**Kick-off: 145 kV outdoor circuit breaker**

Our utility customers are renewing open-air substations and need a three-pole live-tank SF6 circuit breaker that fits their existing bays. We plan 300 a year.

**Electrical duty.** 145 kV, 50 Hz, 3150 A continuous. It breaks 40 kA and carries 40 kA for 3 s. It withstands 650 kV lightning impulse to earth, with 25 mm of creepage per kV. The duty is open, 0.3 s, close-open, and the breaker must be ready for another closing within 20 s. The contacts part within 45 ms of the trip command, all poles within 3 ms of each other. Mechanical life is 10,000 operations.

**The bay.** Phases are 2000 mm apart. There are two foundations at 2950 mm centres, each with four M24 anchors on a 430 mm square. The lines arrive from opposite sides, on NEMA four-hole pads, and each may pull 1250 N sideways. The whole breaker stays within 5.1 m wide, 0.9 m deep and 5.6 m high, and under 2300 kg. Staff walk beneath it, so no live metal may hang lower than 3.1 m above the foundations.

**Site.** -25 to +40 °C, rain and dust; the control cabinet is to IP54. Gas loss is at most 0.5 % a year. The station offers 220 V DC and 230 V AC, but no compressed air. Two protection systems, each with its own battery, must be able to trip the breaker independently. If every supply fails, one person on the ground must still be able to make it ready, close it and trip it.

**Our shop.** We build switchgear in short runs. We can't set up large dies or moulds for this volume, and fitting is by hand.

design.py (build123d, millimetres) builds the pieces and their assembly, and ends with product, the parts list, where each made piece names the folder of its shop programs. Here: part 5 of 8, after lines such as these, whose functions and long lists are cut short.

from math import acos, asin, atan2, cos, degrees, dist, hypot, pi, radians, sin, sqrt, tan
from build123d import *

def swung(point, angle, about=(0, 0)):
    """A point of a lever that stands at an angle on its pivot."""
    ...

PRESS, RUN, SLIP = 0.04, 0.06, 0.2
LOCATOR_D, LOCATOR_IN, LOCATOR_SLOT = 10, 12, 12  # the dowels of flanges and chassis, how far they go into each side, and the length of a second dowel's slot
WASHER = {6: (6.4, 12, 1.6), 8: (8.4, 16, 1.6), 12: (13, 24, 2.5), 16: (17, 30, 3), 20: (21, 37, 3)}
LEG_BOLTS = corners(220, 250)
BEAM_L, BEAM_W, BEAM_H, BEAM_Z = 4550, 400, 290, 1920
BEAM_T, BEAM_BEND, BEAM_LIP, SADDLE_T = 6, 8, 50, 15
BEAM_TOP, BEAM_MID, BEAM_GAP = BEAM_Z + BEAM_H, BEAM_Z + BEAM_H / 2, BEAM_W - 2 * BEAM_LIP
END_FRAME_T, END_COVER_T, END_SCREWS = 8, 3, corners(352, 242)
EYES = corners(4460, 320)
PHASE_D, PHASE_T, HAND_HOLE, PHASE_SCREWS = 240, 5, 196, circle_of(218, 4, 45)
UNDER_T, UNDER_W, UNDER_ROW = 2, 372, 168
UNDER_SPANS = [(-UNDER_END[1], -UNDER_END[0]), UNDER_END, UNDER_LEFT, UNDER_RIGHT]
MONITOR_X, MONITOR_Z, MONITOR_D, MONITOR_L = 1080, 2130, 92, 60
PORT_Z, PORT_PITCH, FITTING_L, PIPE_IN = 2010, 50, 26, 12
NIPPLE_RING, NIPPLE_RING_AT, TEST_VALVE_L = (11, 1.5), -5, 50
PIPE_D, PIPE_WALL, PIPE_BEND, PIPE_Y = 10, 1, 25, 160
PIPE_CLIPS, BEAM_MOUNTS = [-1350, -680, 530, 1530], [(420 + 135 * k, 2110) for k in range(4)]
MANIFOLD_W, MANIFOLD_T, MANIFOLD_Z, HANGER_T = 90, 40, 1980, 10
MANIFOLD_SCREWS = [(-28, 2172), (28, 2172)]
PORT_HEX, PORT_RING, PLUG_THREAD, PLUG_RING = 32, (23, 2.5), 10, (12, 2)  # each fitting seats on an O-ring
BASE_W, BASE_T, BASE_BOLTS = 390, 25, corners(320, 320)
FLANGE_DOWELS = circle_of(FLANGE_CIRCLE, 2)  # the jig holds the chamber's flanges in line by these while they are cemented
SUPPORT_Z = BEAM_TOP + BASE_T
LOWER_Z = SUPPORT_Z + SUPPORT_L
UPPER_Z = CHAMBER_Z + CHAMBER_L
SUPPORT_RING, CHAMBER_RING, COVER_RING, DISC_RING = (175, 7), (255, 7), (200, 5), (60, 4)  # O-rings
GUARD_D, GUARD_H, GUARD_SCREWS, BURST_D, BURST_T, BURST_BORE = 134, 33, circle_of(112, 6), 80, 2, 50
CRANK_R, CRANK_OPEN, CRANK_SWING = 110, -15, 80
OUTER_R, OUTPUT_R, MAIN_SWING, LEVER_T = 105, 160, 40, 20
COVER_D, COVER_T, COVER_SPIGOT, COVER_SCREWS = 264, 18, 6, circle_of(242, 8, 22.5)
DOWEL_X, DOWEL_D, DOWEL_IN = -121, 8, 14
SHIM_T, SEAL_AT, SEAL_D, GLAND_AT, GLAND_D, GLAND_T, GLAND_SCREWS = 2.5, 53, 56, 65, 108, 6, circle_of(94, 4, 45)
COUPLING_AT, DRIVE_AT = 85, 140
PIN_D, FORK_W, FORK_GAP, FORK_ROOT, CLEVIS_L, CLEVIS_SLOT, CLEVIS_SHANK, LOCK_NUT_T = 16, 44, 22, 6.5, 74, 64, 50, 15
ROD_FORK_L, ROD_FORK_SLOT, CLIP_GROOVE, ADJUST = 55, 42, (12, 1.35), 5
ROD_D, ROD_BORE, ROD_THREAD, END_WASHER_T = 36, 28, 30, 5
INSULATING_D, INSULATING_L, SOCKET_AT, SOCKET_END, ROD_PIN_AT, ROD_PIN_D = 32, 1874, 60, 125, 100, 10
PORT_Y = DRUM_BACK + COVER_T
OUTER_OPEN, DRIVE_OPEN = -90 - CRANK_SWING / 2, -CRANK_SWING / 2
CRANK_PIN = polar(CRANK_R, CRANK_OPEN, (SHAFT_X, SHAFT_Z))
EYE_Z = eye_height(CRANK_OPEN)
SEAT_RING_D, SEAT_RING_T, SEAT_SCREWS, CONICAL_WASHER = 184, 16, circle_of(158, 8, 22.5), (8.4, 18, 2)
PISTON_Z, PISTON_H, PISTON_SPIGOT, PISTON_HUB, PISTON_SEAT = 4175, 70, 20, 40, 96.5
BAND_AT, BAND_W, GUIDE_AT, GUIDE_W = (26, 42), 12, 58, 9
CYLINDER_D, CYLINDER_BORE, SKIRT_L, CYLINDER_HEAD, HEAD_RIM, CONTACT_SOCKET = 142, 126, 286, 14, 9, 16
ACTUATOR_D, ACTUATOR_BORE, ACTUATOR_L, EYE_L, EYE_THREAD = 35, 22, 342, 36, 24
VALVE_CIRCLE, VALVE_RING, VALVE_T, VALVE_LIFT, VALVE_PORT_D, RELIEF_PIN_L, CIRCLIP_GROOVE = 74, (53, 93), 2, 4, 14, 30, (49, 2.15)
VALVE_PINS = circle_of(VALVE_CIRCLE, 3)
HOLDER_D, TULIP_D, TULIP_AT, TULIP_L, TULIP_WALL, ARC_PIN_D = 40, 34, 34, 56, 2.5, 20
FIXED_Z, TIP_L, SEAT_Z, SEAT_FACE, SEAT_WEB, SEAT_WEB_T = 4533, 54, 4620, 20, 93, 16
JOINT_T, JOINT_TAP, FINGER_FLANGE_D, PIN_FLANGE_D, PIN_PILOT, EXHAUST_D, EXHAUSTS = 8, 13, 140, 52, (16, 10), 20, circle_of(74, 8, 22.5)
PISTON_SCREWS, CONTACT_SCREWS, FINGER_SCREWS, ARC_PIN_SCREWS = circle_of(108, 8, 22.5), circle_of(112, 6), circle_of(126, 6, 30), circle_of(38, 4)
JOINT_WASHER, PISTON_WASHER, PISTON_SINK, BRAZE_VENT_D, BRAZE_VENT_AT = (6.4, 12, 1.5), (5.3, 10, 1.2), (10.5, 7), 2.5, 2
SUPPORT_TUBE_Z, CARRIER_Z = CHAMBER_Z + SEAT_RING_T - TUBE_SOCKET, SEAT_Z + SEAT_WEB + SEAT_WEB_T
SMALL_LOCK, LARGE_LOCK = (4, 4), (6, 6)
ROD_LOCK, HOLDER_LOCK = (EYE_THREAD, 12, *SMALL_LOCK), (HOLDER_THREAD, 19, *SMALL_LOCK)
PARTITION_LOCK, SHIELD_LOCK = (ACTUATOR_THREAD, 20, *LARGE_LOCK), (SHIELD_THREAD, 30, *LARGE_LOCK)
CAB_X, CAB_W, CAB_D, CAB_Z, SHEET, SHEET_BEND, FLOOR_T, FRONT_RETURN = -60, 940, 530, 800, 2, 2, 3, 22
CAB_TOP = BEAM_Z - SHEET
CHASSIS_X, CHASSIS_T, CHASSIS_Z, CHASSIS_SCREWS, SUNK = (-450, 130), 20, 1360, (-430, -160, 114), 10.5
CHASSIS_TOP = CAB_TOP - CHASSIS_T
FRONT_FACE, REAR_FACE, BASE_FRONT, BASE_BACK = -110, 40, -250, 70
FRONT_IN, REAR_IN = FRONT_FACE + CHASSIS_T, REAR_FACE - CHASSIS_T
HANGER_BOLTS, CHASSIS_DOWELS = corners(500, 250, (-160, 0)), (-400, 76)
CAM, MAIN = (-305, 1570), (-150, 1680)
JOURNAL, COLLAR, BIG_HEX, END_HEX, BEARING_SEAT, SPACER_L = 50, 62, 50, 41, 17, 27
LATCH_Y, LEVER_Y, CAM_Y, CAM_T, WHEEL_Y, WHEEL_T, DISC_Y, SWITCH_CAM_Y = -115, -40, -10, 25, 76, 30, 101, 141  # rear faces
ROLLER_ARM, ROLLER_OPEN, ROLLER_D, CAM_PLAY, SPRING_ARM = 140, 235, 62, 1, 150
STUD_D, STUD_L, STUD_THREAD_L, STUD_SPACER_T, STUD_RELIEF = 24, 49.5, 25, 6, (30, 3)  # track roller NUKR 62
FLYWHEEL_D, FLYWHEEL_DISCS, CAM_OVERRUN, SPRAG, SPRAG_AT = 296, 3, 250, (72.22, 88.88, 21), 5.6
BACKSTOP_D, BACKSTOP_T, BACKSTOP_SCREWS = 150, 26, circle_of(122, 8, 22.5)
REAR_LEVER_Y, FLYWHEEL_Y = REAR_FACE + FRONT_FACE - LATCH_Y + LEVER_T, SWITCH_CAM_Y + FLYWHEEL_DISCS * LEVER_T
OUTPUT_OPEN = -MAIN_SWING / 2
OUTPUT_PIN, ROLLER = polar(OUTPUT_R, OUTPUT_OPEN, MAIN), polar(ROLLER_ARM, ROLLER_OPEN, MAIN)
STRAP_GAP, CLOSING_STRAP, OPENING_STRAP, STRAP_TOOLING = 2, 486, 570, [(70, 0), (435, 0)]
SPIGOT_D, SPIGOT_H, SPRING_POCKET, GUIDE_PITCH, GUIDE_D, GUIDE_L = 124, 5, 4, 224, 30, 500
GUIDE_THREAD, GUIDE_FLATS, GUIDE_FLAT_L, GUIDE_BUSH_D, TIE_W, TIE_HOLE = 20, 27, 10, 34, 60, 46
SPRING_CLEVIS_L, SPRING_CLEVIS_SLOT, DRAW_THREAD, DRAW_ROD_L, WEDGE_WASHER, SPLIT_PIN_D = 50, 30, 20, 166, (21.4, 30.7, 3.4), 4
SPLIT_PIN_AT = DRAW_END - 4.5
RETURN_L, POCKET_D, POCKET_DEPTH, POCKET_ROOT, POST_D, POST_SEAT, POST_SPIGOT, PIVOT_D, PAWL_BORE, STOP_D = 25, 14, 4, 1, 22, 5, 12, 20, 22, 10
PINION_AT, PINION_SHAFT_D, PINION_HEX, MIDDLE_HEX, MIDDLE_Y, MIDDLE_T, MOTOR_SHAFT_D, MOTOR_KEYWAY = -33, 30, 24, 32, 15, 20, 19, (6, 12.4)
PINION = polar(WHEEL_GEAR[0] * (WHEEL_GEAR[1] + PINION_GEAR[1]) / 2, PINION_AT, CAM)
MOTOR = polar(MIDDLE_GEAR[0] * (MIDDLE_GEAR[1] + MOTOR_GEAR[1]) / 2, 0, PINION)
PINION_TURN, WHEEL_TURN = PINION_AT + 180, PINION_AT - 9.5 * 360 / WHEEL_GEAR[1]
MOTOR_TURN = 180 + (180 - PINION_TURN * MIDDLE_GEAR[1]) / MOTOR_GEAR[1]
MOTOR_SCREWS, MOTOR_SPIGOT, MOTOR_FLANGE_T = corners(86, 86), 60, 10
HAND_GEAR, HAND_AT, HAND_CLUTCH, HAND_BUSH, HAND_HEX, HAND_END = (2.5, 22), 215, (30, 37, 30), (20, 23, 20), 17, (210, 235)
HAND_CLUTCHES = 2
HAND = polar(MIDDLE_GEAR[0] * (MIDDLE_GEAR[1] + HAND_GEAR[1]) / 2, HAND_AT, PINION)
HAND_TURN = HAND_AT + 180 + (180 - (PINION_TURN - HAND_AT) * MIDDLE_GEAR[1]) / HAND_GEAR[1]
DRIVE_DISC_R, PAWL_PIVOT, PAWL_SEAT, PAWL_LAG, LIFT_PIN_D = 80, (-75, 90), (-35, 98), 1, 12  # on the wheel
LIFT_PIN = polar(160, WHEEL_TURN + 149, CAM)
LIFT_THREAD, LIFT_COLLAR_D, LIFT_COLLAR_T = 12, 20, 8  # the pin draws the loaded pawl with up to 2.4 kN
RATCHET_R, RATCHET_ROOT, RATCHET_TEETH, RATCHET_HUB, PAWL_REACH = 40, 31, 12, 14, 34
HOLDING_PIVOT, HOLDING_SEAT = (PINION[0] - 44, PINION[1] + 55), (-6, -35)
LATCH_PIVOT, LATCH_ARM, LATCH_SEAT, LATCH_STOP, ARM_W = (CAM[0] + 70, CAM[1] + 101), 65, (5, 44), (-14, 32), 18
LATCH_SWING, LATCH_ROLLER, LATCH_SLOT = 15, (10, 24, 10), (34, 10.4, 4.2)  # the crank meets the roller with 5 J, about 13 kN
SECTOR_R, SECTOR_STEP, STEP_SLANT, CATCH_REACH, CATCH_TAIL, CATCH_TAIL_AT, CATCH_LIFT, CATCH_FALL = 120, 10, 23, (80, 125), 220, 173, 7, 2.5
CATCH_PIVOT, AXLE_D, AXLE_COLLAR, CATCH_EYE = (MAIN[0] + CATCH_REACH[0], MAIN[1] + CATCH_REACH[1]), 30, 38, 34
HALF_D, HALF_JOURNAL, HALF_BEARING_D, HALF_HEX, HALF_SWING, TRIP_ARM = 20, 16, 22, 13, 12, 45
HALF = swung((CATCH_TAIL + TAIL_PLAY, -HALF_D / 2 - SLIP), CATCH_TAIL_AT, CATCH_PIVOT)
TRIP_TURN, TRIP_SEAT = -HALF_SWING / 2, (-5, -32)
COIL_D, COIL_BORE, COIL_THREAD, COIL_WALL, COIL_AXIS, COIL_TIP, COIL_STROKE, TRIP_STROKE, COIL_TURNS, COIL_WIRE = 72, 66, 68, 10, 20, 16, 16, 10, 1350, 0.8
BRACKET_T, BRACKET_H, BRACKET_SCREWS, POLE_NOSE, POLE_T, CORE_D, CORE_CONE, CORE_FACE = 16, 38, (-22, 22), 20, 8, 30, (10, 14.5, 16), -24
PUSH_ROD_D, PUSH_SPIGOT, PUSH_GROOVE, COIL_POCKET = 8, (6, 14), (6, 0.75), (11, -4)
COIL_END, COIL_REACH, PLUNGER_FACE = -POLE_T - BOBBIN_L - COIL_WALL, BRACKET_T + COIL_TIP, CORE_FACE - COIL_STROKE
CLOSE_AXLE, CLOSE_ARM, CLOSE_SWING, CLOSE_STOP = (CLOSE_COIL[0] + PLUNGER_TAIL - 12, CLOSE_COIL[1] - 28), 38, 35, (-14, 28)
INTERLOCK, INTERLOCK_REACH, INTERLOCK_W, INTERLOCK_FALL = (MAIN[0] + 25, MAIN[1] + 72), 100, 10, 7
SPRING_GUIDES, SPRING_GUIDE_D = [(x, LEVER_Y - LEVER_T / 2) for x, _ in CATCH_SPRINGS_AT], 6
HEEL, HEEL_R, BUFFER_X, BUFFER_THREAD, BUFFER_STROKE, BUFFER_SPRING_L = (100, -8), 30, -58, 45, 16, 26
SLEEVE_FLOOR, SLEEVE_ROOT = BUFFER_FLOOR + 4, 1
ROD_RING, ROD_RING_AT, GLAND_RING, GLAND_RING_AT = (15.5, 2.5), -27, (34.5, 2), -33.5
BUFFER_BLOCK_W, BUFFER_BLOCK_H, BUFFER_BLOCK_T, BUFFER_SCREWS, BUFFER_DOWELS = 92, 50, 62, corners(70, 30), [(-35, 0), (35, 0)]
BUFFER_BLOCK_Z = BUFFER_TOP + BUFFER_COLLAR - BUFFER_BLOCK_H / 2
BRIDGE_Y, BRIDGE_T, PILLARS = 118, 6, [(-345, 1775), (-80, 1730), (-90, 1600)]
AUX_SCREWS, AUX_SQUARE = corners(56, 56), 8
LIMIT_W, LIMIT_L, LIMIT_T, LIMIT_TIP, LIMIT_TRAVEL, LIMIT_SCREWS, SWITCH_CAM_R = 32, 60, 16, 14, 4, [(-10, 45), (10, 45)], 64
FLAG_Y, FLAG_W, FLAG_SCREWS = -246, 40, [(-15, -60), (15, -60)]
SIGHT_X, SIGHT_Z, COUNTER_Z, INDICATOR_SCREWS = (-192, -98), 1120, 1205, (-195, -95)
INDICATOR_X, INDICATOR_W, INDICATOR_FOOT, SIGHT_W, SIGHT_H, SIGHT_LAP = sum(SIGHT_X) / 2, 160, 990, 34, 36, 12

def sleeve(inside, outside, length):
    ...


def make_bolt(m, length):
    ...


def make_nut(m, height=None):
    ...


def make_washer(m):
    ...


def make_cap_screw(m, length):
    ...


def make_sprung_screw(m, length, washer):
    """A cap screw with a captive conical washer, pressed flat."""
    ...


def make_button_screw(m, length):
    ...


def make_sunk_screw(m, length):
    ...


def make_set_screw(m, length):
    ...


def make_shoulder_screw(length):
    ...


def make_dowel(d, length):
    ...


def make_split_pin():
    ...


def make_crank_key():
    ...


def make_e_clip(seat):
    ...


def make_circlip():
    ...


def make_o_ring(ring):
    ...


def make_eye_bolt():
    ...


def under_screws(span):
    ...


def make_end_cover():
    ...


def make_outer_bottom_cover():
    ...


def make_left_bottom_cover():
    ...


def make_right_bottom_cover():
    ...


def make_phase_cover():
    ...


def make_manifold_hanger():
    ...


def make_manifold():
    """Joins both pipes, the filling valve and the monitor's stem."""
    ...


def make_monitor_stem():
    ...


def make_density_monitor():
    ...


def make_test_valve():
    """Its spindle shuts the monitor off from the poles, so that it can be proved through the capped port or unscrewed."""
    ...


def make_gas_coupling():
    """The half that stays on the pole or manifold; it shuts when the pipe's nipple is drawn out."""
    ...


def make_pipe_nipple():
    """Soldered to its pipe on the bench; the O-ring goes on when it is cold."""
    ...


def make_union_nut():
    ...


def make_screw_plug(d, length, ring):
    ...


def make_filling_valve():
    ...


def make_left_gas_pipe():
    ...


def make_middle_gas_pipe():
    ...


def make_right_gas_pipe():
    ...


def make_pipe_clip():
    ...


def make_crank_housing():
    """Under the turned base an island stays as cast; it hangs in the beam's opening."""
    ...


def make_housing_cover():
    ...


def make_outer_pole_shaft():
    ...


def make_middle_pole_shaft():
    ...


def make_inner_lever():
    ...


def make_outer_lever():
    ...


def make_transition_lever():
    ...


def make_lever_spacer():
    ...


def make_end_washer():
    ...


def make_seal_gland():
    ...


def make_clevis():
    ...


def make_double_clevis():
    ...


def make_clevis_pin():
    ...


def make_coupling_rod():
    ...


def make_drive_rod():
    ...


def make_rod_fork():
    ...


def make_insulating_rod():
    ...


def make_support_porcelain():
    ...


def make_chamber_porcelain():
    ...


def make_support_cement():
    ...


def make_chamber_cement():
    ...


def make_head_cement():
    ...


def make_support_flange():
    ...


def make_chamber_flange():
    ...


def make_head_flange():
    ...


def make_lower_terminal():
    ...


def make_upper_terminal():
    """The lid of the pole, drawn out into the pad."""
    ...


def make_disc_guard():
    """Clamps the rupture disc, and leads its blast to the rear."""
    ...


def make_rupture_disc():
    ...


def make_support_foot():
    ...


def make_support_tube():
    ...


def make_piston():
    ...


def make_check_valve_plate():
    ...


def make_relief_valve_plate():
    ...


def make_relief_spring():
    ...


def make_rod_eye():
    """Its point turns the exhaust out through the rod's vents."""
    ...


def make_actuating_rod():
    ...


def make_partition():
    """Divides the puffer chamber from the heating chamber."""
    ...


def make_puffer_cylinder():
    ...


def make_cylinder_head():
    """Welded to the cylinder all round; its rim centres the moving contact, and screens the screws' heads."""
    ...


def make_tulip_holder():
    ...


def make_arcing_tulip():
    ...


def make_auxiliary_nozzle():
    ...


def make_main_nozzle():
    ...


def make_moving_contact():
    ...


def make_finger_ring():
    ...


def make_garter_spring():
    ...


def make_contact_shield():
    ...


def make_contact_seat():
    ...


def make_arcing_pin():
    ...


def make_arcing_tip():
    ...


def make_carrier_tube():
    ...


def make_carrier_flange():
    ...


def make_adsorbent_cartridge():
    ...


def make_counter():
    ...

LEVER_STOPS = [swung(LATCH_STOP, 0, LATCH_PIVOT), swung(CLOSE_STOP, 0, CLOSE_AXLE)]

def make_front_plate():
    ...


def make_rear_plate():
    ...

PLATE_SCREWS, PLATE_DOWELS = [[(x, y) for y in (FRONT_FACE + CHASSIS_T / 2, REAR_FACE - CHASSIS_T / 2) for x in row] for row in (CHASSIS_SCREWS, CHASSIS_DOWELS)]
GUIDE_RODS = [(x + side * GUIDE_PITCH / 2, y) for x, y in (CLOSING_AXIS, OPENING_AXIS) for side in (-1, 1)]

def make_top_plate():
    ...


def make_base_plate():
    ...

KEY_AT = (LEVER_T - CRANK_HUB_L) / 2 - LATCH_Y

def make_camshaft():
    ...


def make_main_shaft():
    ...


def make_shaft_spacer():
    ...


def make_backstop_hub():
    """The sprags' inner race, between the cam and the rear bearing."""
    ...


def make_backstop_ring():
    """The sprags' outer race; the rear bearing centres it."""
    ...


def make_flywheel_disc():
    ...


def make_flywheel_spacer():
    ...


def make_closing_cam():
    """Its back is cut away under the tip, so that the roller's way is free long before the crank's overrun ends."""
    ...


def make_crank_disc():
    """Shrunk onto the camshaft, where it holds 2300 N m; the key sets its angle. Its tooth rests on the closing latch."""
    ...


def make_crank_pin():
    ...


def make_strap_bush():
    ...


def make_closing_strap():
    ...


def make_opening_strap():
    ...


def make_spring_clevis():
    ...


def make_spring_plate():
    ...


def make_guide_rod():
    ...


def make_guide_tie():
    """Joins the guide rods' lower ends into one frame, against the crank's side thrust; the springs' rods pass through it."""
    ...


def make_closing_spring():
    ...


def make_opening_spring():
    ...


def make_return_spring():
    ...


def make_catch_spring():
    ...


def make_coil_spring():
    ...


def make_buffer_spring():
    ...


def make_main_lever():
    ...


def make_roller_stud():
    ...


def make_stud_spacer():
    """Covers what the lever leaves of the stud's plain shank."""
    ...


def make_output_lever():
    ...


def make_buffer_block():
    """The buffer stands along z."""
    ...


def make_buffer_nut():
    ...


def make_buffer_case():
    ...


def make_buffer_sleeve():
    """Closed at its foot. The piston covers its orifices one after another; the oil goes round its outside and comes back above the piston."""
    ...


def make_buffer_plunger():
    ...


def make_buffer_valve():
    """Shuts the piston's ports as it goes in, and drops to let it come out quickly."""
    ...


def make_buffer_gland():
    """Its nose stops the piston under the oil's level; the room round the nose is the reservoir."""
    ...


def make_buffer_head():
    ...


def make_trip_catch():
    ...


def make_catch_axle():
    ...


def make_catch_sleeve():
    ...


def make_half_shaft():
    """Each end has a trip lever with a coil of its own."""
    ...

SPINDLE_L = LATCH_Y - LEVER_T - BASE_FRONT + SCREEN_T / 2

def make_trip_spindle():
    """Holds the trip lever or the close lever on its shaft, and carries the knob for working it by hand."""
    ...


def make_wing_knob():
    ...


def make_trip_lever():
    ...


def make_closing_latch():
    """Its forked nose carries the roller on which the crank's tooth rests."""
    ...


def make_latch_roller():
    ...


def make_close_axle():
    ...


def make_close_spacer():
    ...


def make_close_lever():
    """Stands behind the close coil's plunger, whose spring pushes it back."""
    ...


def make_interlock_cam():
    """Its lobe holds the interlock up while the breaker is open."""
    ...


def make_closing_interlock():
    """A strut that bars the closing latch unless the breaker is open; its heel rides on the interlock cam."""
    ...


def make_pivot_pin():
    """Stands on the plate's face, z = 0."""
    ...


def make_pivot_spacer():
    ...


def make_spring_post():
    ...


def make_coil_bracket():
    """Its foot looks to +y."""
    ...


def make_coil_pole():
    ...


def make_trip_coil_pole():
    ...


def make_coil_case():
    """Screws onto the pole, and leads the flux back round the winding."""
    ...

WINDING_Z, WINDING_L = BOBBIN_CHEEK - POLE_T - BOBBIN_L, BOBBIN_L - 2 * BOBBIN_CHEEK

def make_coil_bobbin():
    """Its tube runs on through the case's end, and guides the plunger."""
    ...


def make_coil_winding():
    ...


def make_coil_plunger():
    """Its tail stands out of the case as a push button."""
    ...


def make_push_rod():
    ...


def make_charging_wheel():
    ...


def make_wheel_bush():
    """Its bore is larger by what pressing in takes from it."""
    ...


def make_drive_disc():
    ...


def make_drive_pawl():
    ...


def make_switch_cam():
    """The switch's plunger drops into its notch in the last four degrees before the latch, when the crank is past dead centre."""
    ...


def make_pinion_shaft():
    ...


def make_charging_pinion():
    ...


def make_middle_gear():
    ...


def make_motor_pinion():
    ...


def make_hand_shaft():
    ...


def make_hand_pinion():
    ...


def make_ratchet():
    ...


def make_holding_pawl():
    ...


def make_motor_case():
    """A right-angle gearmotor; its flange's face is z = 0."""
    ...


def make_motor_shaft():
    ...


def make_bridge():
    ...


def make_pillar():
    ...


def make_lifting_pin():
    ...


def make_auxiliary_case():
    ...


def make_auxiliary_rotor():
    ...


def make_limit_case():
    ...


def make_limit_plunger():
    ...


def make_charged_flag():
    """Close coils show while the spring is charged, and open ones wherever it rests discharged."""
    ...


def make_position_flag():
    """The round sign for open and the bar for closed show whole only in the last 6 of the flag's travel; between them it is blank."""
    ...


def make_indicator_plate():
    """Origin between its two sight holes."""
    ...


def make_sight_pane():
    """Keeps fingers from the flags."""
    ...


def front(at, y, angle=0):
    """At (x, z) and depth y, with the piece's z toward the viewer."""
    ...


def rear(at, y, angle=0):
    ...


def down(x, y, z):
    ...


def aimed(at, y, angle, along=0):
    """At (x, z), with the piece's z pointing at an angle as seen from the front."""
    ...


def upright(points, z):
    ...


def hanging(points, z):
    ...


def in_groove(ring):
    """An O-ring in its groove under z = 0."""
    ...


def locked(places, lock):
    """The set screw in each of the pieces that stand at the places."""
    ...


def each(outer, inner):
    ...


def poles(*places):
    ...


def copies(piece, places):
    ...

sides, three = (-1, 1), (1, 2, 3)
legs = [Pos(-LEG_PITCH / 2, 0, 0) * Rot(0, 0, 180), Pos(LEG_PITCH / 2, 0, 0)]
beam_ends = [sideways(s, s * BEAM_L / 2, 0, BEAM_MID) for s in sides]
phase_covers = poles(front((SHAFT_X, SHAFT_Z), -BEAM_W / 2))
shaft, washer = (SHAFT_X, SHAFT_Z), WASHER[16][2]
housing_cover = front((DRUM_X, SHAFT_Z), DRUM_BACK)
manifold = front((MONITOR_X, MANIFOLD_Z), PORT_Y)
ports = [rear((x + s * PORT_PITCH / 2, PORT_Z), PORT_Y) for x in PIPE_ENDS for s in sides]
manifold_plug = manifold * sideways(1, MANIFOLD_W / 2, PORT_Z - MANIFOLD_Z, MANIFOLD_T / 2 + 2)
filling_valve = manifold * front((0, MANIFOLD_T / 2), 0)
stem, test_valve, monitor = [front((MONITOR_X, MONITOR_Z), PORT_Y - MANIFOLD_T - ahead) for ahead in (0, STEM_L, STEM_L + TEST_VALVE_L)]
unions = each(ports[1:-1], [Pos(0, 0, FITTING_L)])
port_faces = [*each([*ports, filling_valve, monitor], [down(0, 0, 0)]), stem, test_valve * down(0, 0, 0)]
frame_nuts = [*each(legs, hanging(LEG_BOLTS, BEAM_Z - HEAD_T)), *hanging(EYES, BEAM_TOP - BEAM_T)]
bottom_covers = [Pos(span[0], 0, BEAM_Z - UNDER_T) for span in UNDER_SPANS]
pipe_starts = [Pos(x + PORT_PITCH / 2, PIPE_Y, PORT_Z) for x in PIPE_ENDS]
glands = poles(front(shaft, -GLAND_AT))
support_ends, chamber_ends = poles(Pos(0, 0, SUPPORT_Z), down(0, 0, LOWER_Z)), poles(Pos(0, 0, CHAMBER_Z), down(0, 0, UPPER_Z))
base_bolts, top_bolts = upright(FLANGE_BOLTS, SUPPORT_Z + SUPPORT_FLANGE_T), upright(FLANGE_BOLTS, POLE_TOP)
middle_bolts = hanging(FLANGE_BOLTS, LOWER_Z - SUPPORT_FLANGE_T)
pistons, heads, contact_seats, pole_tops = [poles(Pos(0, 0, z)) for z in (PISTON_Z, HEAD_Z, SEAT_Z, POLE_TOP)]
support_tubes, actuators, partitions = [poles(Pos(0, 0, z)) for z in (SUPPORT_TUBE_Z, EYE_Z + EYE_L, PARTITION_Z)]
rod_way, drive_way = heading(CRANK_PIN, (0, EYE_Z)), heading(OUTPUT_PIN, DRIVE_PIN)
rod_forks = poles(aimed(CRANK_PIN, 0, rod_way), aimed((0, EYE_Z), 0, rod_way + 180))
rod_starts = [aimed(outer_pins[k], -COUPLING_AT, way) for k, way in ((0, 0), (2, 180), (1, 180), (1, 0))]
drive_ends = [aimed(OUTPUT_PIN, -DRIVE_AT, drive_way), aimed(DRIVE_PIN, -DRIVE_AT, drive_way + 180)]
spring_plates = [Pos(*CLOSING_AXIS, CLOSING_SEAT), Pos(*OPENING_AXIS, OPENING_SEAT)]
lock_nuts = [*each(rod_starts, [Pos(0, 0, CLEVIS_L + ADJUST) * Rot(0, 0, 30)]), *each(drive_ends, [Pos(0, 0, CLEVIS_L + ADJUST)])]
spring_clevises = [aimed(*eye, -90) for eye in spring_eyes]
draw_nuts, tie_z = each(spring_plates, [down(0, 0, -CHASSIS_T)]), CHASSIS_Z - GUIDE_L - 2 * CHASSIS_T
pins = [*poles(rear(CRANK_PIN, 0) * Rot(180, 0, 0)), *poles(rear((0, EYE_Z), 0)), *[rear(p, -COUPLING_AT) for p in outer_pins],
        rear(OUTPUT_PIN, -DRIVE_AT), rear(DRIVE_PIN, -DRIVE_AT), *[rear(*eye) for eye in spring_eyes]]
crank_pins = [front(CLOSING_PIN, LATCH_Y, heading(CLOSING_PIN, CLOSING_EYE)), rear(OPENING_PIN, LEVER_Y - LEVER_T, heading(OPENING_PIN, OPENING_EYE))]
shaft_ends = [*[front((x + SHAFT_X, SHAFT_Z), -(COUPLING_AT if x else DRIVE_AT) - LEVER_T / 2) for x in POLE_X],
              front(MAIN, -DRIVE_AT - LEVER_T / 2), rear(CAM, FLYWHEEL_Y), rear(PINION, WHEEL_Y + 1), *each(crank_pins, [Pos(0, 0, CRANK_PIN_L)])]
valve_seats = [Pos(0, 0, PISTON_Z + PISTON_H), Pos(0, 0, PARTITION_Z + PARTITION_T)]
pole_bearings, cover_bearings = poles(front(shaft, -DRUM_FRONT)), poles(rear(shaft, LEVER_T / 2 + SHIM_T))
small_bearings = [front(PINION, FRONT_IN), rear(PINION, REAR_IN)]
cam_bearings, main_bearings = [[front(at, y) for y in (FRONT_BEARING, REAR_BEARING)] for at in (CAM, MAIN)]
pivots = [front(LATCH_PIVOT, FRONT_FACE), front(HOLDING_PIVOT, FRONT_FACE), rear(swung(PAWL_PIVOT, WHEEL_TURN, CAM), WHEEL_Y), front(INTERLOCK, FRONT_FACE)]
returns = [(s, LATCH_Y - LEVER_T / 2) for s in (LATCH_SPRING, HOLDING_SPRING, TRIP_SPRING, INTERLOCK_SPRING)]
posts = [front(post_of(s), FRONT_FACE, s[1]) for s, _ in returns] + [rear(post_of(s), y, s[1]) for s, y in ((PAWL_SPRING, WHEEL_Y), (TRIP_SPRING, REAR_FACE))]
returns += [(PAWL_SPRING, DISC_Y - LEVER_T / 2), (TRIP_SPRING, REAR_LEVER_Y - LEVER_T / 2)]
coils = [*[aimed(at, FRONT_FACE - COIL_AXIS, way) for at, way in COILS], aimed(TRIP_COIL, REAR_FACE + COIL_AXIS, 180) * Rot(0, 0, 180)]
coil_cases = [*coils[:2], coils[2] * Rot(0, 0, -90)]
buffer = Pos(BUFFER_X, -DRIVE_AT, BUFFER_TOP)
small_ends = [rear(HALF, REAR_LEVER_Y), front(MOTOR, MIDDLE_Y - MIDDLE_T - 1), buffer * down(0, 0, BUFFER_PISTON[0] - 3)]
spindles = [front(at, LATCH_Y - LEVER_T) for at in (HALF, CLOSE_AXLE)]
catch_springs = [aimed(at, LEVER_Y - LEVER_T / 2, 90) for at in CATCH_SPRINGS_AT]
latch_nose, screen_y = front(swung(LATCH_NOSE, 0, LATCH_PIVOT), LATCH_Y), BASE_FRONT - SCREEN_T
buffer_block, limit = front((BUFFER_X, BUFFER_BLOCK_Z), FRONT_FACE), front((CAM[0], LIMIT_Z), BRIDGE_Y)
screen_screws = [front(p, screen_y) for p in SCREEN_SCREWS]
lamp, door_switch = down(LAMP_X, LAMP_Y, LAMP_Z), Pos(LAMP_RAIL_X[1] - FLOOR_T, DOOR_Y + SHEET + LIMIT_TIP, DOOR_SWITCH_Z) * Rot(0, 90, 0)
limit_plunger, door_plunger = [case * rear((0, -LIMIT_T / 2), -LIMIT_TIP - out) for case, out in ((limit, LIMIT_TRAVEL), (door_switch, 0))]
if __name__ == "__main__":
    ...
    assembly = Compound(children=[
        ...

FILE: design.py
        *copies(make_end_cover(), beam_ends),  # End cover
        *copies(make_button_screw(8, 12), each(beam_ends, upright(END_SCREWS, END_COVER_T))),  # End cover screw
        *copies(make_eye_bolt(), upright(EYES, BEAM_TOP)),  # Eye bolt
        *copies(make_bolt(16, 55), each(legs, upright(LEG_BOLTS, BEAM_Z + SADDLE_T))),  # Leg bolt
        *copies(make_washer(16), frame_nuts),  # Frame washer
        *copies(make_nut(16), each(frame_nuts, [Pos(0, 0, washer)])),  # Frame nut
        *copies(make_outer_bottom_cover(), bottom_covers[:2]),  # Outer bottom cover
        bottom_covers[2] * make_left_bottom_cover(),  # Left bottom cover-1
        bottom_covers[3] * make_right_bottom_cover(),  # Right bottom cover-1
        *copies(make_button_screw(6, 10), hanging([p for span in UNDER_SPANS for p in under_screws(span)], BEAM_Z - UNDER_T)),  # Bottom cover screw
        phase_covers[0] * make_phase_cover(),  # Red phase cover-1
        phase_covers[1] * make_phase_cover(),  # Green phase cover-1
        phase_covers[2] * make_phase_cover(),  # Yellow phase cover-1
        *copies(make_sunk_screw(5, 12), each(phase_covers, upright(PHASE_SCREWS, PHASE_T))),  # Phase cover screw

        front((MONITOR_X, BEAM_TOP - BEAM_T), PORT_Y + HANGER_T) * make_manifold_hanger(),  # Manifold hanger-1
        manifold * make_manifold(),  # Manifold-1
        manifold_plug * make_screw_plug(PLUG_THREAD, 8, PLUG_RING),  # Manifold plug-1
        manifold_plug * down(0, 0, 0) * in_groove(PLUG_RING) * make_o_ring(PLUG_RING),  # Plug seal-1
        filling_valve * make_filling_valve(),  # Filling valve-1
        *copies(make_cap_screw(8, 50), [front((MONITOR_X + x, z), PORT_Y - MANIFOLD_T) for x, z in MANIFOLD_SCREWS]),  # Manifold screw
        stem * make_monitor_stem(),  # Monitor stem-1
        test_valve * make_test_valve(),  # Test valve-1
        monitor * make_density_monitor(),  # Density monitor-1
        *copies(make_gas_coupling(), ports[1:-1]),  # Gas coupling
        *copies(make_pipe_nipple(), unions),  # Pipe nipple
        *copies(make_o_ring(NIPPLE_RING), each(unions, [Pos(0, 0, NIPPLE_RING_AT)])),  # Nipple seal
        *copies(make_union_nut(), unions),  # Union nut
        *copies(make_screw_plug(20, 12, PORT_RING), [ports[0], ports[-1]]),  # Blanking plug
        *copies(make_o_ring(PORT_RING), each(port_faces, [in_groove(PORT_RING)])),  # Port seal
        pipe_starts[0] * make_left_gas_pipe(),  # Left gas pipe-1
        pipe_starts[1] * make_middle_gas_pipe(),  # Middle gas pipe-1
        pipe_starts[2] * make_right_gas_pipe(),  # Right gas pipe-1
        *copies(make_pipe_clip(), [Pos(x, PIPE_Y, PORT_Z) for x in PIPE_CLIPS]),  # Pipe clip
        *copies(make_button_screw(6, 16), [rear((x, PORT_Z), BEAM_W / 2) for x in PIPE_CLIPS]),  # Pipe clip screw

        *copies(make_crank_housing(), poles(Pos(0, 0, BEAM_TOP))),  # Crank housing
        *copies(make_bolt(20, 70), poles(*hanging(BASE_BOLTS, BEAM_TOP - BEAM_T))),  # Pole bolt
        *copies(make_washer(20), poles(*upright(BASE_BOLTS, SUPPORT_Z))),  # Pole washer
        *copies(make_nut(20), poles(*upright(BASE_BOLTS, SUPPORT_Z + WASHER[20][2]))),  # Pole nut
        *copies(make_housing_cover(), poles(housing_cover)),  # Housing cover
        *copies(make_o_ring(COVER_RING), poles(housing_cover * Rot(180, 0, 0) * in_groove(COVER_RING))),  # Cover seal
        *copies(make_bolt(10, 35), each(poles(housing_cover), hanging(COVER_SCREWS, -COVER_T))),  # Cover bolt
        *copies(make_dowel(DOWEL_D, 24), poles(housing_cover * down(DOWEL_X, 0, DOWEL_IN))),  # Cover dowel
        *copies(make_outer_pole_shaft(), poles(front(shaft, 0, CRANK_OPEN))[::2]),  # Outer pole shaft
        front(shaft, 0, CRANK_OPEN) * make_middle_pole_shaft(),  # Middle pole shaft-1
        *copies(sleeve(52.9, 80, 18), pole_bearings),  # Pole bearing outer ring
        *copies(sleeve(40, 52.8, 18), pole_bearings),  # Pole bearing inner ring
        *copies(sleeve(40.3, 62, 16), cover_bearings),  # Cover bearing outer ring
        *copies(sleeve(30, 40.2, 16), cover_bearings),  # Cover bearing inner ring
        *copies(sleeve(30 + SLIP / 2, 40, SHIM_T), poles(rear(shaft, LEVER_T / 2))),  # Support washer
        *copies(sleeve(40, SEAL_D, GLAND_AT - SEAL_AT), poles(front(shaft, -SEAL_AT))),  # Shaft seal
        *copies(make_seal_gland(), glands),  # Seal gland
        *copies(make_sunk_screw(5, 16), each(glands, upright(GLAND_SCREWS, GLAND_T))),  # Gland screw
        *copies(make_inner_lever(), poles(front(shaft, LEVER_T / 2, CRANK_OPEN))),  # Inner lever
        *copies(make_outer_lever(), poles(front(shaft, LEVER_T / 2 - COUPLING_AT, OUTER_OPEN))),  # Outer lever
        front(shaft, -LEVER_T / 2 - COUPLING_AT) * make_lever_spacer(),  # Lever spacer-1
        front(shaft, LEVER_T / 2 - DRIVE_AT, DRIVE_OPEN) * make_transition_lever(),  # Transition lever-1
        *copies(make_end_washer(), shaft_ends),  # End washer
        *copies(make_bolt(12, 25), each(shaft_ends, [Pos(0, 0, END_WASHER_T)])),  # End bolt
        *copies(make_clevis(), [*rod_starts[:2], *drive_ends]),  # Clevis
        rod_starts[3] * make_double_clevis(),  # Double clevis-1
        *copies(make_coupling_rod(), each(rod_starts[:2], [Pos(0, 0, CLEVIS_L + ADJUST + LOCK_NUT_T)])),  # Coupling rod
        drive_ends[0] * Pos(0, 0, CLEVIS_L + ADJUST + LOCK_NUT_T) * make_drive_rod(),  # Drive rod-1
        *copies(make_nut(30, LOCK_NUT_T), lock_nuts),  # Lock nut
        *copies(make_clevis_pin(), pins),  # Clevis pin
        *copies(make_e_clip(CLIP_GROOVE[0]), each(pins, [Pos(0, 0, FORK_W / 2 + SLIP)])),  # Pin clip
        *copies(sleeve(PIN_D, PIN_D + 2, LEVER_T), [*each(pins, [Pos(0, 0, -LEVER_T / 2)]), front(CLOSE_AXLE, FRONT_IN)]),  # Pin bush
        *copies(make_rod_fork(), rod_forks),  # Rod fork
        *copies(make_dowel(ROD_PIN_D, 40), each(rod_forks, [front((0, ROD_PIN_AT), 20)])),  # Rod pin
        *copies(make_insulating_rod(), poles(aimed(CRANK_PIN, 0, rod_way, SOCKET_AT))),  # Insulating rod

        *copies(make_support_porcelain(), support_ends[::2]),  # Support porcelain
        *copies(make_support_flange(), support_ends),  # Support flange
        *copies(make_support_cement(), support_ends),  # Support cement
        *copies(make_o_ring(SUPPORT_RING), each(support_ends, [in_groove(SUPPORT_RING)])),  # Support seal
        *copies(make_lower_terminal(), poles(Pos(0, 0, LOWER_Z))),  # Lower terminal
        *copies(make_chamber_porcelain(), chamber_ends[::2]),  # Chamber porcelain
        *copies(make_chamber_flange(), chamber_ends[::2]),  # Chamber flange
        *copies(make_chamber_cement(), chamber_ends[::2]),  # Chamber cement
        *copies(make_head_flange(), chamber_ends[1::2]),  # Head flange
        *copies(make_head_cement(), chamber_ends[1::2]),  # Head cement
        *copies(make_dowel(LOCATOR_D, 2 * LOCATOR_IN), each(chamber_ends, upright(FLANGE_DOWELS, -LOCATOR_IN))),  # Flange dowel
        *copies(make_o_ring(CHAMBER_RING), each(chamber_ends, [in_groove(CHAMBER_RING)])),  # Chamber seal
        *copies(make_upper_terminal(), poles(Pos(0, 0, UPPER_Z))),  # Upper terminal
        *copies(make_washer(16), poles(*base_bolts, *middle_bolts, *top_bolts)),  # Flange washer
        *copies(make_bolt(16, 55), each(poles(*base_bolts), [Pos(0, 0, washer)])),  # Base flange bolt
        *copies(make_bolt(16, 80), each(poles(*middle_bolts), [Pos(0, 0, washer)])),  # Middle flange bolt
        *copies(make_bolt(16, 55), each(poles(*top_bolts), [Pos(0, 0, washer)])),  # Top flange bolt
        *copies(make_o_ring(DISC_RING), each(pole_tops, [in_groove(DISC_RING)])),  # Disc seal
        *copies(make_rupture_disc(), pole_tops),  # Rupture disc
        *copies(make_disc_guard(), pole_tops),  # Disc guard
        *copies(make_cap_screw(8, 45), each(pole_tops, upright(GUARD_SCREWS, GUARD_H))),  # Guard screw

        *copies(make_support_foot(), chamber_ends[::2]),  # Support foot
        *copies(make_sprung_screw(8, 30, CONICAL_WASHER), each(chamber_ends, upright(SEAT_SCREWS, SEAT_RING_T))),  # Carrier screw
        *copies(make_support_tube(), support_tubes),  # Support tube
        *copies(make_piston(), pistons),  # Piston
        *copies(make_sprung_screw(5, 55, PISTON_WASHER), each(pistons, upright(PISTON_SCREWS, PISTON_H - PISTON_SINK[1]))),  # Piston screw
        *copies(sleeve(ACTUATOR_D, ACTUATOR_D + 4, 20), each(pistons, [Pos(0, 0, -PISTON_HUB), down(0, 0, PISTON_H)])),  # Rod bush
        *copies(sleeve(CYLINDER_BORE - 2, CYLINDER_BORE + SLIP, BAND_W), each(pistons, [Pos(0, 0, z) for z in BAND_AT])),  # Contact band
        *copies(sleeve(CYLINDER_BORE - 3, CYLINDER_BORE - RUN, GUIDE_W), each(pistons, [Pos(0, 0, GUIDE_AT)])),  # Guide ring
        *copies(make_check_valve_plate(), poles(*valve_seats)),  # Check valve plate
        *copies(make_shoulder_screw(VALVE_T + VALVE_LIFT), each(poles(*valve_seats), upright(VALVE_PINS, 0))),  # Valve pin
        *copies(make_relief_valve_plate(), each(pistons, [Pos(0, 0, -VALVE_T)])),  # Relief valve plate
        *copies(make_relief_spring(), each(pistons, upright(VALVE_PINS, -RELIEF_PIN_L))),  # Relief spring
        *copies(make_shoulder_screw(RELIEF_PIN_L), each(pistons, hanging(VALVE_PINS, 0))),  # Relief pin
        *copies(make_circlip(), each(pistons, [down(0, 0, -VALVE_T - VALVE_LIFT) * Rot(0, 0, 60)])),  # Valve circlip
        *copies(make_rod_eye(), poles(Pos(0, 0, EYE_Z))),  # Rod eye
        *copies(make_actuating_rod(), actuators),  # Actuating rod
        *copies(make_partition(), partitions),  # Partition
        *copies(make_puffer_cylinder(), heads),  # Puffer cylinder
        *copies(make_cylinder_head(), heads),  # Cylinder head
        *copies(make_tulip_holder(), heads),  # Tulip holder
        *copies(make_arcing_tulip(), each(heads, [Pos(0, 0, TULIP_AT)])),  # Arcing tulip
        *copies(make_auxiliary_nozzle(), heads),  # Auxiliary nozzle
        *copies(make_main_nozzle(), heads),  # Main nozzle
        *copies(make_moving_contact(), heads),  # Moving contact
        *copies(make_sprung_screw(6, 20, JOINT_WASHER), each(heads, upright(CONTACT_SCREWS, JOINT_T))),  # Contact screw
        *copies(make_finger_ring(), contact_seats),  # Finger ring
        *copies(make_sprung_screw(6, 20, JOINT_WASHER), each(contact_seats, hanging(FINGER_SCREWS, SEAT_FACE - JOINT_T))),  # Finger ring screw
        *copies(make_garter_spring(), contact_seats),  # Garter spring
        *copies(make_contact_shield(), contact_seats),  # Contact shield
        *copies(make_contact_seat(), contact_seats),  # Contact seat
        *copies(make_arcing_tip(), poles(Pos(0, 0, FIXED_Z))),  # Arcing tip
        *copies(make_arcing_pin(), poles(Pos(0, 0, FIXED_Z + TIP_L))),  # Arcing pin
        *copies(make_sprung_screw(6, 20, JOINT_WASHER), each(contact_seats, hanging(ARC_PIN_SCREWS, SEAT_WEB - JOINT_T))),  # Arcing pin screw
        *copies(make_carrier_tube(), poles(Pos(0, 0, CARRIER_Z))),  # Carrier tube
        *copies(make_carrier_flange(), chamber_ends[1::2]),  # Carrier flange
        *copies(make_adsorbent_cartridge(), chamber_ends[1::2]),  # Adsorbent cartridge
        *copies(make_set_screw(*SMALL_LOCK), locked(actuators, ROD_LOCK)),  # Rod set screw
        *copies(make_set_screw(*SMALL_LOCK), locked(heads, HOLDER_LOCK)),  # Holder set screw
        *copies(make_set_screw(*LARGE_LOCK), locked(partitions, PARTITION_LOCK)),  # Partition set screw
        *copies(make_set_screw(*LARGE_LOCK), locked(contact_seats, SHIELD_LOCK)),  # Shield set screw

        front(CAM, FRONT_IN) * make_front_plate(),  # Front plate-1
        front(CAM, REAR_FACE) * make_rear_plate(),  # Rear plate-1
        Pos(0, 0, CHASSIS_TOP) * make_top_plate(),  # Top plate-1
        Pos(0, 0, CHASSIS_Z - CHASSIS_T) * make_base_plate(),  # Base plate-1
        *copies(make_cap_screw(10, 30), [*upright(PLATE_SCREWS, CAB_TOP - SUNK), *hanging(PLATE_SCREWS, CHASSIS_Z - CHASSIS_T + SUNK)]),  # Chassis screw
        *copies(make_dowel(LOCATOR_D, 2 * LOCATOR_IN), [Pos(*p, z - LOCATOR_IN) for p in PLATE_DOWELS for z in (CHASSIS_TOP, CHASSIS_Z)]),  # Chassis dowel
        *copies(make_bolt(16, 40), upright(HANGER_BOLTS, BEAM_Z + SADDLE_T)),  # Hanger bolt
        *copies(make_o_ring(PORT_RING), each(hanging(HANGER_BOLTS, BEAM_Z), [in_groove(PORT_RING)])),  # Hanger seal
        *copies(sleeve(40.3, 62, 16), small_bearings),  # Small bearing outer ring
        *copies(sleeve(30, 40.2, 16), small_bearings),  # Small bearing inner ring
        *copies(sleeve(62.9, 90, 20), cam_bearings),  # Cam bearing outer ring
        *copies(sleeve(JOURNAL, 62.8, 20), cam_bearings),  # Cam bearing inner ring
        *copies(sleeve(62.9, 90, 20), main_bearings),  # Main bearing outer ring
        *copies(sleeve(JOURNAL, 62.8, 20), main_bearings),  # Main bearing inner ring
        front(CAM, 0) * make_camshaft(),  # Camshaft-1
        front(CAM, CAM_Y) * make_closing_cam(),  # Closing cam-1
        front(CAM, LATCH_Y) * make_crank_disc(),  # Crank disc-1
        front(CAM, -KEY_AT) * make_crank_key(),  # Crank key-1
        front(CAM, DISC_Y) * make_drive_disc(),  # Drive disc-1
        rear(CAM, DISC_Y) * make_flywheel_spacer(),  # Flywheel spacer-1
        front(CAM, SWITCH_CAM_Y) * make_switch_cam(),  # Switch cam-1
        *copies(make_flywheel_disc(), [front(CAM, SWITCH_CAM_Y + (k + 1) * LEVER_T) for k in range(FLYWHEEL_DISCS)]),  # Flywheel disc
        rear(CAM, CAM_Y) * make_backstop_hub(),  # Backstop hub-1
        rear(CAM, CAM_Y + SPRAG_AT + SLIP) * sleeve(SPRAG[0] + RUN, *SPRAG[1:]),  # Sprag cage-1
        front(CAM, REAR_IN) * make_backstop_ring(),  # Backstop ring-1
        *copies(make_cap_screw(10, 30), each([front(CAM, REAR_IN)], upright(BACKSTOP_SCREWS, BACKSTOP_T - SUNK))),  # Backstop screw
        front(MAIN, LEVER_Y - LEVER_T) * make_shaft_spacer(),  # Shaft spacer-1
        front(MAIN, 0) * make_main_shaft(),  # Main shaft-1
        front(MAIN, LEVER_Y) * make_main_lever(),  # Main lever-1
        front(ROLLER, LEVER_Y) * make_roller_stud(),  # Roller stud-1
        rear(ROLLER, LEVER_Y + 0.9) * sleeve(38.05, ROLLER_D, 28),  # Cam roller-1
        front(ROLLER, LEVER_Y - LEVER_T) * make_stud_spacer(),  # Stud spacer-1
        front(ROLLER, LEVER_Y - LEVER_T - STUD_SPACER_T) * make_nut(STUD_D, 12),  # Roller nut-1
        front(MAIN, LEVER_T / 2 - DRIVE_AT, OUTPUT_OPEN) * make_output_lever(),  # Output lever-1
        *copies(make_crank_pin(), crank_pins),  # Crank pin
        *copies(make_strap_bush(), each(crank_pins, [Pos(0, 0, LEVER_T)])),  # Strap bush
        crank_pins[0] * Pos(0, 0, LEVER_T + STRAP_GAP) * make_closing_strap(),  # Closing strap-1
        crank_pins[1] * Pos(0, 0, LEVER_T + STRAP_GAP) * make_opening_strap(),  # Opening strap-1
        *copies(make_spring_clevis(), spring_clevises),  # Spring clevis
        *copies(make_spring_plate(), spring_plates),  # Spring plate
        *copies(sleeve(*WEDGE_WASHER), draw_nuts),  # Wedge washer
        *copies(make_nut(DRAW_THREAD), each(draw_nuts, [Pos(0, 0, WEDGE_WASHER[2])])),  # Draw nut
        *copies(make_split_pin(), each(spring_clevises, [front((0, SPLIT_PIN_AT), -DRAW_THREAD / 2 - 1.5)])),  # Split pin
        spring_plates[0] * make_closing_spring(),  # Closing spring-1
        spring_plates[1] * make_opening_spring(),  # Opening spring-1
        *copies(make_guide_rod(), upright(GUIDE_RODS, CHASSIS_Z - CHASSIS_T)),  # Guide rod
        *copies(sleeve(GUIDE_D, GUIDE_BUSH_D, CHASSIS_T), each(spring_plates, [down(s * GUIDE_PITCH / 2, 0, 0) for s in sides])),  # Guide bush
        Pos(0, 0, tie_z) * make_guide_tie(),  # Guide tie-1
        *copies(make_bolt(16, 40), hanging(GUIDE_RODS, tie_z)),  # Tie bolt
        Pos(BUFFER_X, -DRIVE_AT, BUFFER_BLOCK_Z) * make_buffer_block(),  # Buffer block-1
        down(BUFFER_X, -DRIVE_AT, BUFFER_BLOCK_Z - BUFFER_BLOCK_H / 2) * make_buffer_nut(),  # Buffer nut-1
        *copies(make_cap_screw(10, 80), each([buffer_block], upright(BUFFER_SCREWS, BUFFER_BLOCK_T))),  # Buffer screw
        *copies(make_dowel(STOP_D, 40), each([buffer_block], upright(BUFFER_DOWELS, -18))),  # Buffer dowel
        buffer * make_buffer_case(),  # Buffer case-1
        buffer * make_buffer_sleeve(),  # Buffer sleeve-1
        buffer * Pos(0, 0, SLEEVE_FLOOR) * make_buffer_spring(),  # Buffer spring-1
        buffer * make_buffer_plunger(),  # Buffer plunger-1
        small_ends[2] * Rot(180, 0, 0) * make_buffer_valve(),  # Buffer valve-1
        small_ends[2] * Pos(0, 0, 2) * make_button_screw(6, 12),  # Buffer valve screw-1
        buffer * make_buffer_gland(),  # Buffer gland-1
        buffer * Pos(0, 0, ROD_RING_AT) * make_o_ring(ROD_RING),  # Buffer rod seal-1
        buffer * Pos(0, 0, GLAND_RING_AT) * make_o_ring(GLAND_RING),  # Buffer gland seal-1
        buffer * make_buffer_head(),  # Buffer head-1
        front(CATCH_PIVOT, LEVER_Y, -CATCH_LIFT) * make_trip_catch(),  # Trip catch-1
        front(CATCH_PIVOT, LEVER_Y) * sleeve(AXLE_D, CATCH_EYE, LEVER_T),  # Catch bush-1
        front(CATCH_PIVOT, 0) * make_catch_axle(),  # Catch axle-1
        front(CATCH_PIVOT, REAR_IN) * make_catch_sleeve(),  # Catch sleeve-1

        *copies(make_catch_spring(), catch_springs),  # Catch spring
        *copies(make_dowel(SPRING_GUIDE_D, 60), hanging(SPRING_GUIDES, CAB_TOP - 1)),  # Spring guide
        front(HALF, 0, CATCH_TAIL_AT - 180) * make_half_shaft(),  # Half shaft-1
        *copies(sleeve(HALF_JOURNAL, HALF_BEARING_D + PRESS, CHASSIS_T), [front(HALF, y) for y in (FRONT_IN, REAR_FACE)]),  # Needle bearing
        *copies(make_trip_lever(), [front(HALF, y, TRIP_TURN) for y in (LATCH_Y, REAR_LEVER_Y)]),  # Trip lever
        spindles[0] * make_trip_spindle(),  # Trip spindle-1
        spindles[0] * Pos(0, 0, SPINDLE_L) * Rot(0, 0, TRIP_TURN) * make_wing_knob(),  # Trip knob-1
        front(LATCH_PIVOT, LATCH_Y) * make_closing_latch(),  # Closing latch-1
        latch_nose * Pos(0, 0, (LEVER_T - LATCH_ROLLER[2]) / 2) * make_latch_roller(),  # Latch roller-1
        latch_nose * make_dowel(LATCH_ROLLER[0], LEVER_T),  # Roller pin-1
        *copies(make_dowel(STOP_D, 40), [front(p, FRONT_FACE + 16) for p in LEVER_STOPS]),  # Latch stop
        front(CLOSE_AXLE, 0) * make_close_axle(),  # Close axle-1
        front(CLOSE_AXLE, FRONT_FACE) * make_close_spacer(),  # Close spacer-1
        front(CLOSE_AXLE, LATCH_Y) * make_close_lever(),  # Close lever-1
        spindles[1] * make_trip_spindle(),  # Close spindle-1
        spindles[1] * Pos(0, 0, SPINDLE_L) * make_wing_knob(),  # Close knob-1
        front(MAIN, LATCH_Y) * make_interlock_cam(),  # Interlock cam-1
        front(INTERLOCK, LATCH_Y) * make_closing_interlock(),  # Closing interlock-1
        *copies(make_pivot_pin(), pivots),  # Pivot pin
        *copies(make_pivot_spacer(), pivots),  # Pivot spacer
        *copies(make_spring_post(), posts),  # Spring post
        *copies(make_return_spring(), [aimed(seat, y, way) for (seat, way), y in returns]),  # Return spring
        *copies(make_coil_bracket(), coils),  # Coil bracket
        coils[0] * make_coil_pole(),  # Coil pole-1
        *copies(make_trip_coil_pole(), coils[1:]),  # Trip coil pole
        *copies(make_coil_bobbin(), coils),  # Coil bobbin
        *copies(make_coil_winding(), each(coils, [Pos(0, 0, WINDING_Z)])),  # Coil winding
        *copies(make_coil_case(), coil_cases),  # Coil case
        *copies(make_coil_spring(), each(coils, [Pos(0, 0, PLUNGER_FACE)])),  # Coil spring
        *copies(make_coil_plunger(), coils),  # Coil plunger
        *copies(make_push_rod(), coils),  # Push rod
        *copies(make_e_clip(PUSH_GROOVE[0]), each(coils, [Pos(0, 0, BRACKET_T) * Rot(0, 0, 90)])),  # Push rod clip
        *copies(make_cap_screw(6, 50), each(coils, [front((x, BRACKET_T / 2), COIL_AXIS - BRACKET_H) for x in BRACKET_SCREWS])),  # Coil screw
        front(CAM, WHEEL_Y, WHEEL_TURN) * make_charging_wheel(),  # Charging wheel-1
        front(CAM, WHEEL_Y) * make_wheel_bush(),  # Wheel bush-1
        front(swung(PAWL_PIVOT, WHEEL_TURN, CAM), DISC_Y, WHEEL_TURN) * make_drive_pawl(),  # Drive pawl-1
        front(PINION, 0, PINION_TURN) * make_pinion_shaft(),  # Pinion shaft-1
        front(PINION, WHEEL_Y + 1, PINION_TURN) * make_charging_pinion(),  # Charging pinion-1
        front(PINION, REAR_IN, PINION_TURN) * make_middle_gear(),  # Middle gear-1
        front(PINION, LATCH_Y, PINION_TURN) * make_ratchet(),  # Ratchet-1
        aimed(PINION, LATCH_Y - LEVER_T - RATCHET_HUB / 2, PINION_TURN + 90, PINION_HEX / 2 + 10) * make_set_screw(6, 10),  # Ratchet screw-1
        front(HOLDING_PIVOT, LATCH_Y) * make_holding_pawl(),  # Holding pawl-1
        front(HAND, 0) * make_hand_shaft(),  # Hand shaft-1
        *copies(sleeve(*HAND_BUSH), [front(HAND, y) for y in (FRONT_IN, REAR_FACE)]),  # Hand bush
        front(HAND, REAR_IN - SLIP, HAND_TURN) * make_hand_pinion(),  # Hand pinion-1
        *copies(sleeve(HAND_CLUTCH[0] + RUN, *HAND_CLUTCH[1:]), [front(HAND, REAR_IN - SLIP - k * HAND_CLUTCH[2]) for k in range(HAND_CLUTCHES)]),  # Roller clutch
        front(MOTOR, REAR_FACE) * make_motor_case(),  # Motor case-1
        front(MOTOR, REAR_FACE, MOTOR_TURN) * make_motor_shaft(),  # Motor shaft-1
        front(MOTOR, MIDDLE_Y + 1, MOTOR_TURN) * make_motor_pinion(),  # Motor pinion-1
        *copies(make_bolt(8, 25), each([rear(MOTOR, REAR_FACE)], upright(MOTOR_SCREWS, MOTOR_FLANGE_T))),  # Motor bolt
        *copies(sleeve(6.6, 22, 2), small_ends + screen_screws),  # Large washer
        *copies(make_bolt(6, 16), each(small_ends[:2], [Pos(0, 0, 2)])),  # Small end bolt
        front(CAM, BRIDGE_Y) * make_bridge(),  # Bridge-1
        *copies(make_pillar(), [rear(p, REAR_FACE) for p in PILLARS]),  # Pillar
        *copies(make_cap_screw(10, 20), [rear(p, BRIDGE_Y) for p in PILLARS]),  # Bridge screw
        front(LIFT_PIN, BRIDGE_Y - BRIDGE_T) * make_lifting_pin(),  # Lifting pin-1
        rear(LIFT_PIN, BRIDGE_Y) * make_nut(LIFT_THREAD),  # Lifting pin nut-1
        rear(MAIN, BRIDGE_Y) * make_auxiliary_case(),  # Auxiliary switch case-1
        rear(MAIN, BRIDGE_Y) * make_auxiliary_rotor(),  # Auxiliary switch rotor-1
        *copies(make_cap_screw(5, 12), each([rear(MAIN, BRIDGE_Y)], upright(AUX_SCREWS, 5))),  # Auxiliary switch screw
        limit * make_limit_case(),  # Limit switch case-1
        limit_plunger * make_limit_plunger(),  # Limit switch plunger-1
        *copies(make_cap_screw(4, 20), each([limit, door_switch], hanging(LIMIT_SCREWS, -LIMIT_T))),  # Limit switch screw
        spring_plates[0] * Pos(0, 0, -CHASSIS_T) * make_charged_flag(),  # Charged flag-1
        spring_plates[1] * Pos(0, 0, -CHASSIS_T) * make_position_flag(),  # Position flag-1
        *copies(make_button_screw(5, 10), each(spring_plates, hanging(FLAG_SCREWS, -CHASSIS_T - SHEET))),  # Flag screw
        front((INDICATOR_X, SIGHT_Z), BASE_FRONT) * make_indicator_plate(),  # Indicator plate-1
        *copies(make_button_screw(6, 12), [front((x, CHASSIS_Z - CHASSIS_T / 2), BASE_FRONT - SHEET) for x in INDICATOR_SCREWS]),  # Indicator screw
        front((INDICATOR_X, SIGHT_Z), BASE_FRONT - SHEET) * make_sight_pane(),  # Sight pane-1
        front((INDICATOR_X, COUNTER_Z), BASE_FRONT - SHEET) * make_counter(),  # Counter-1
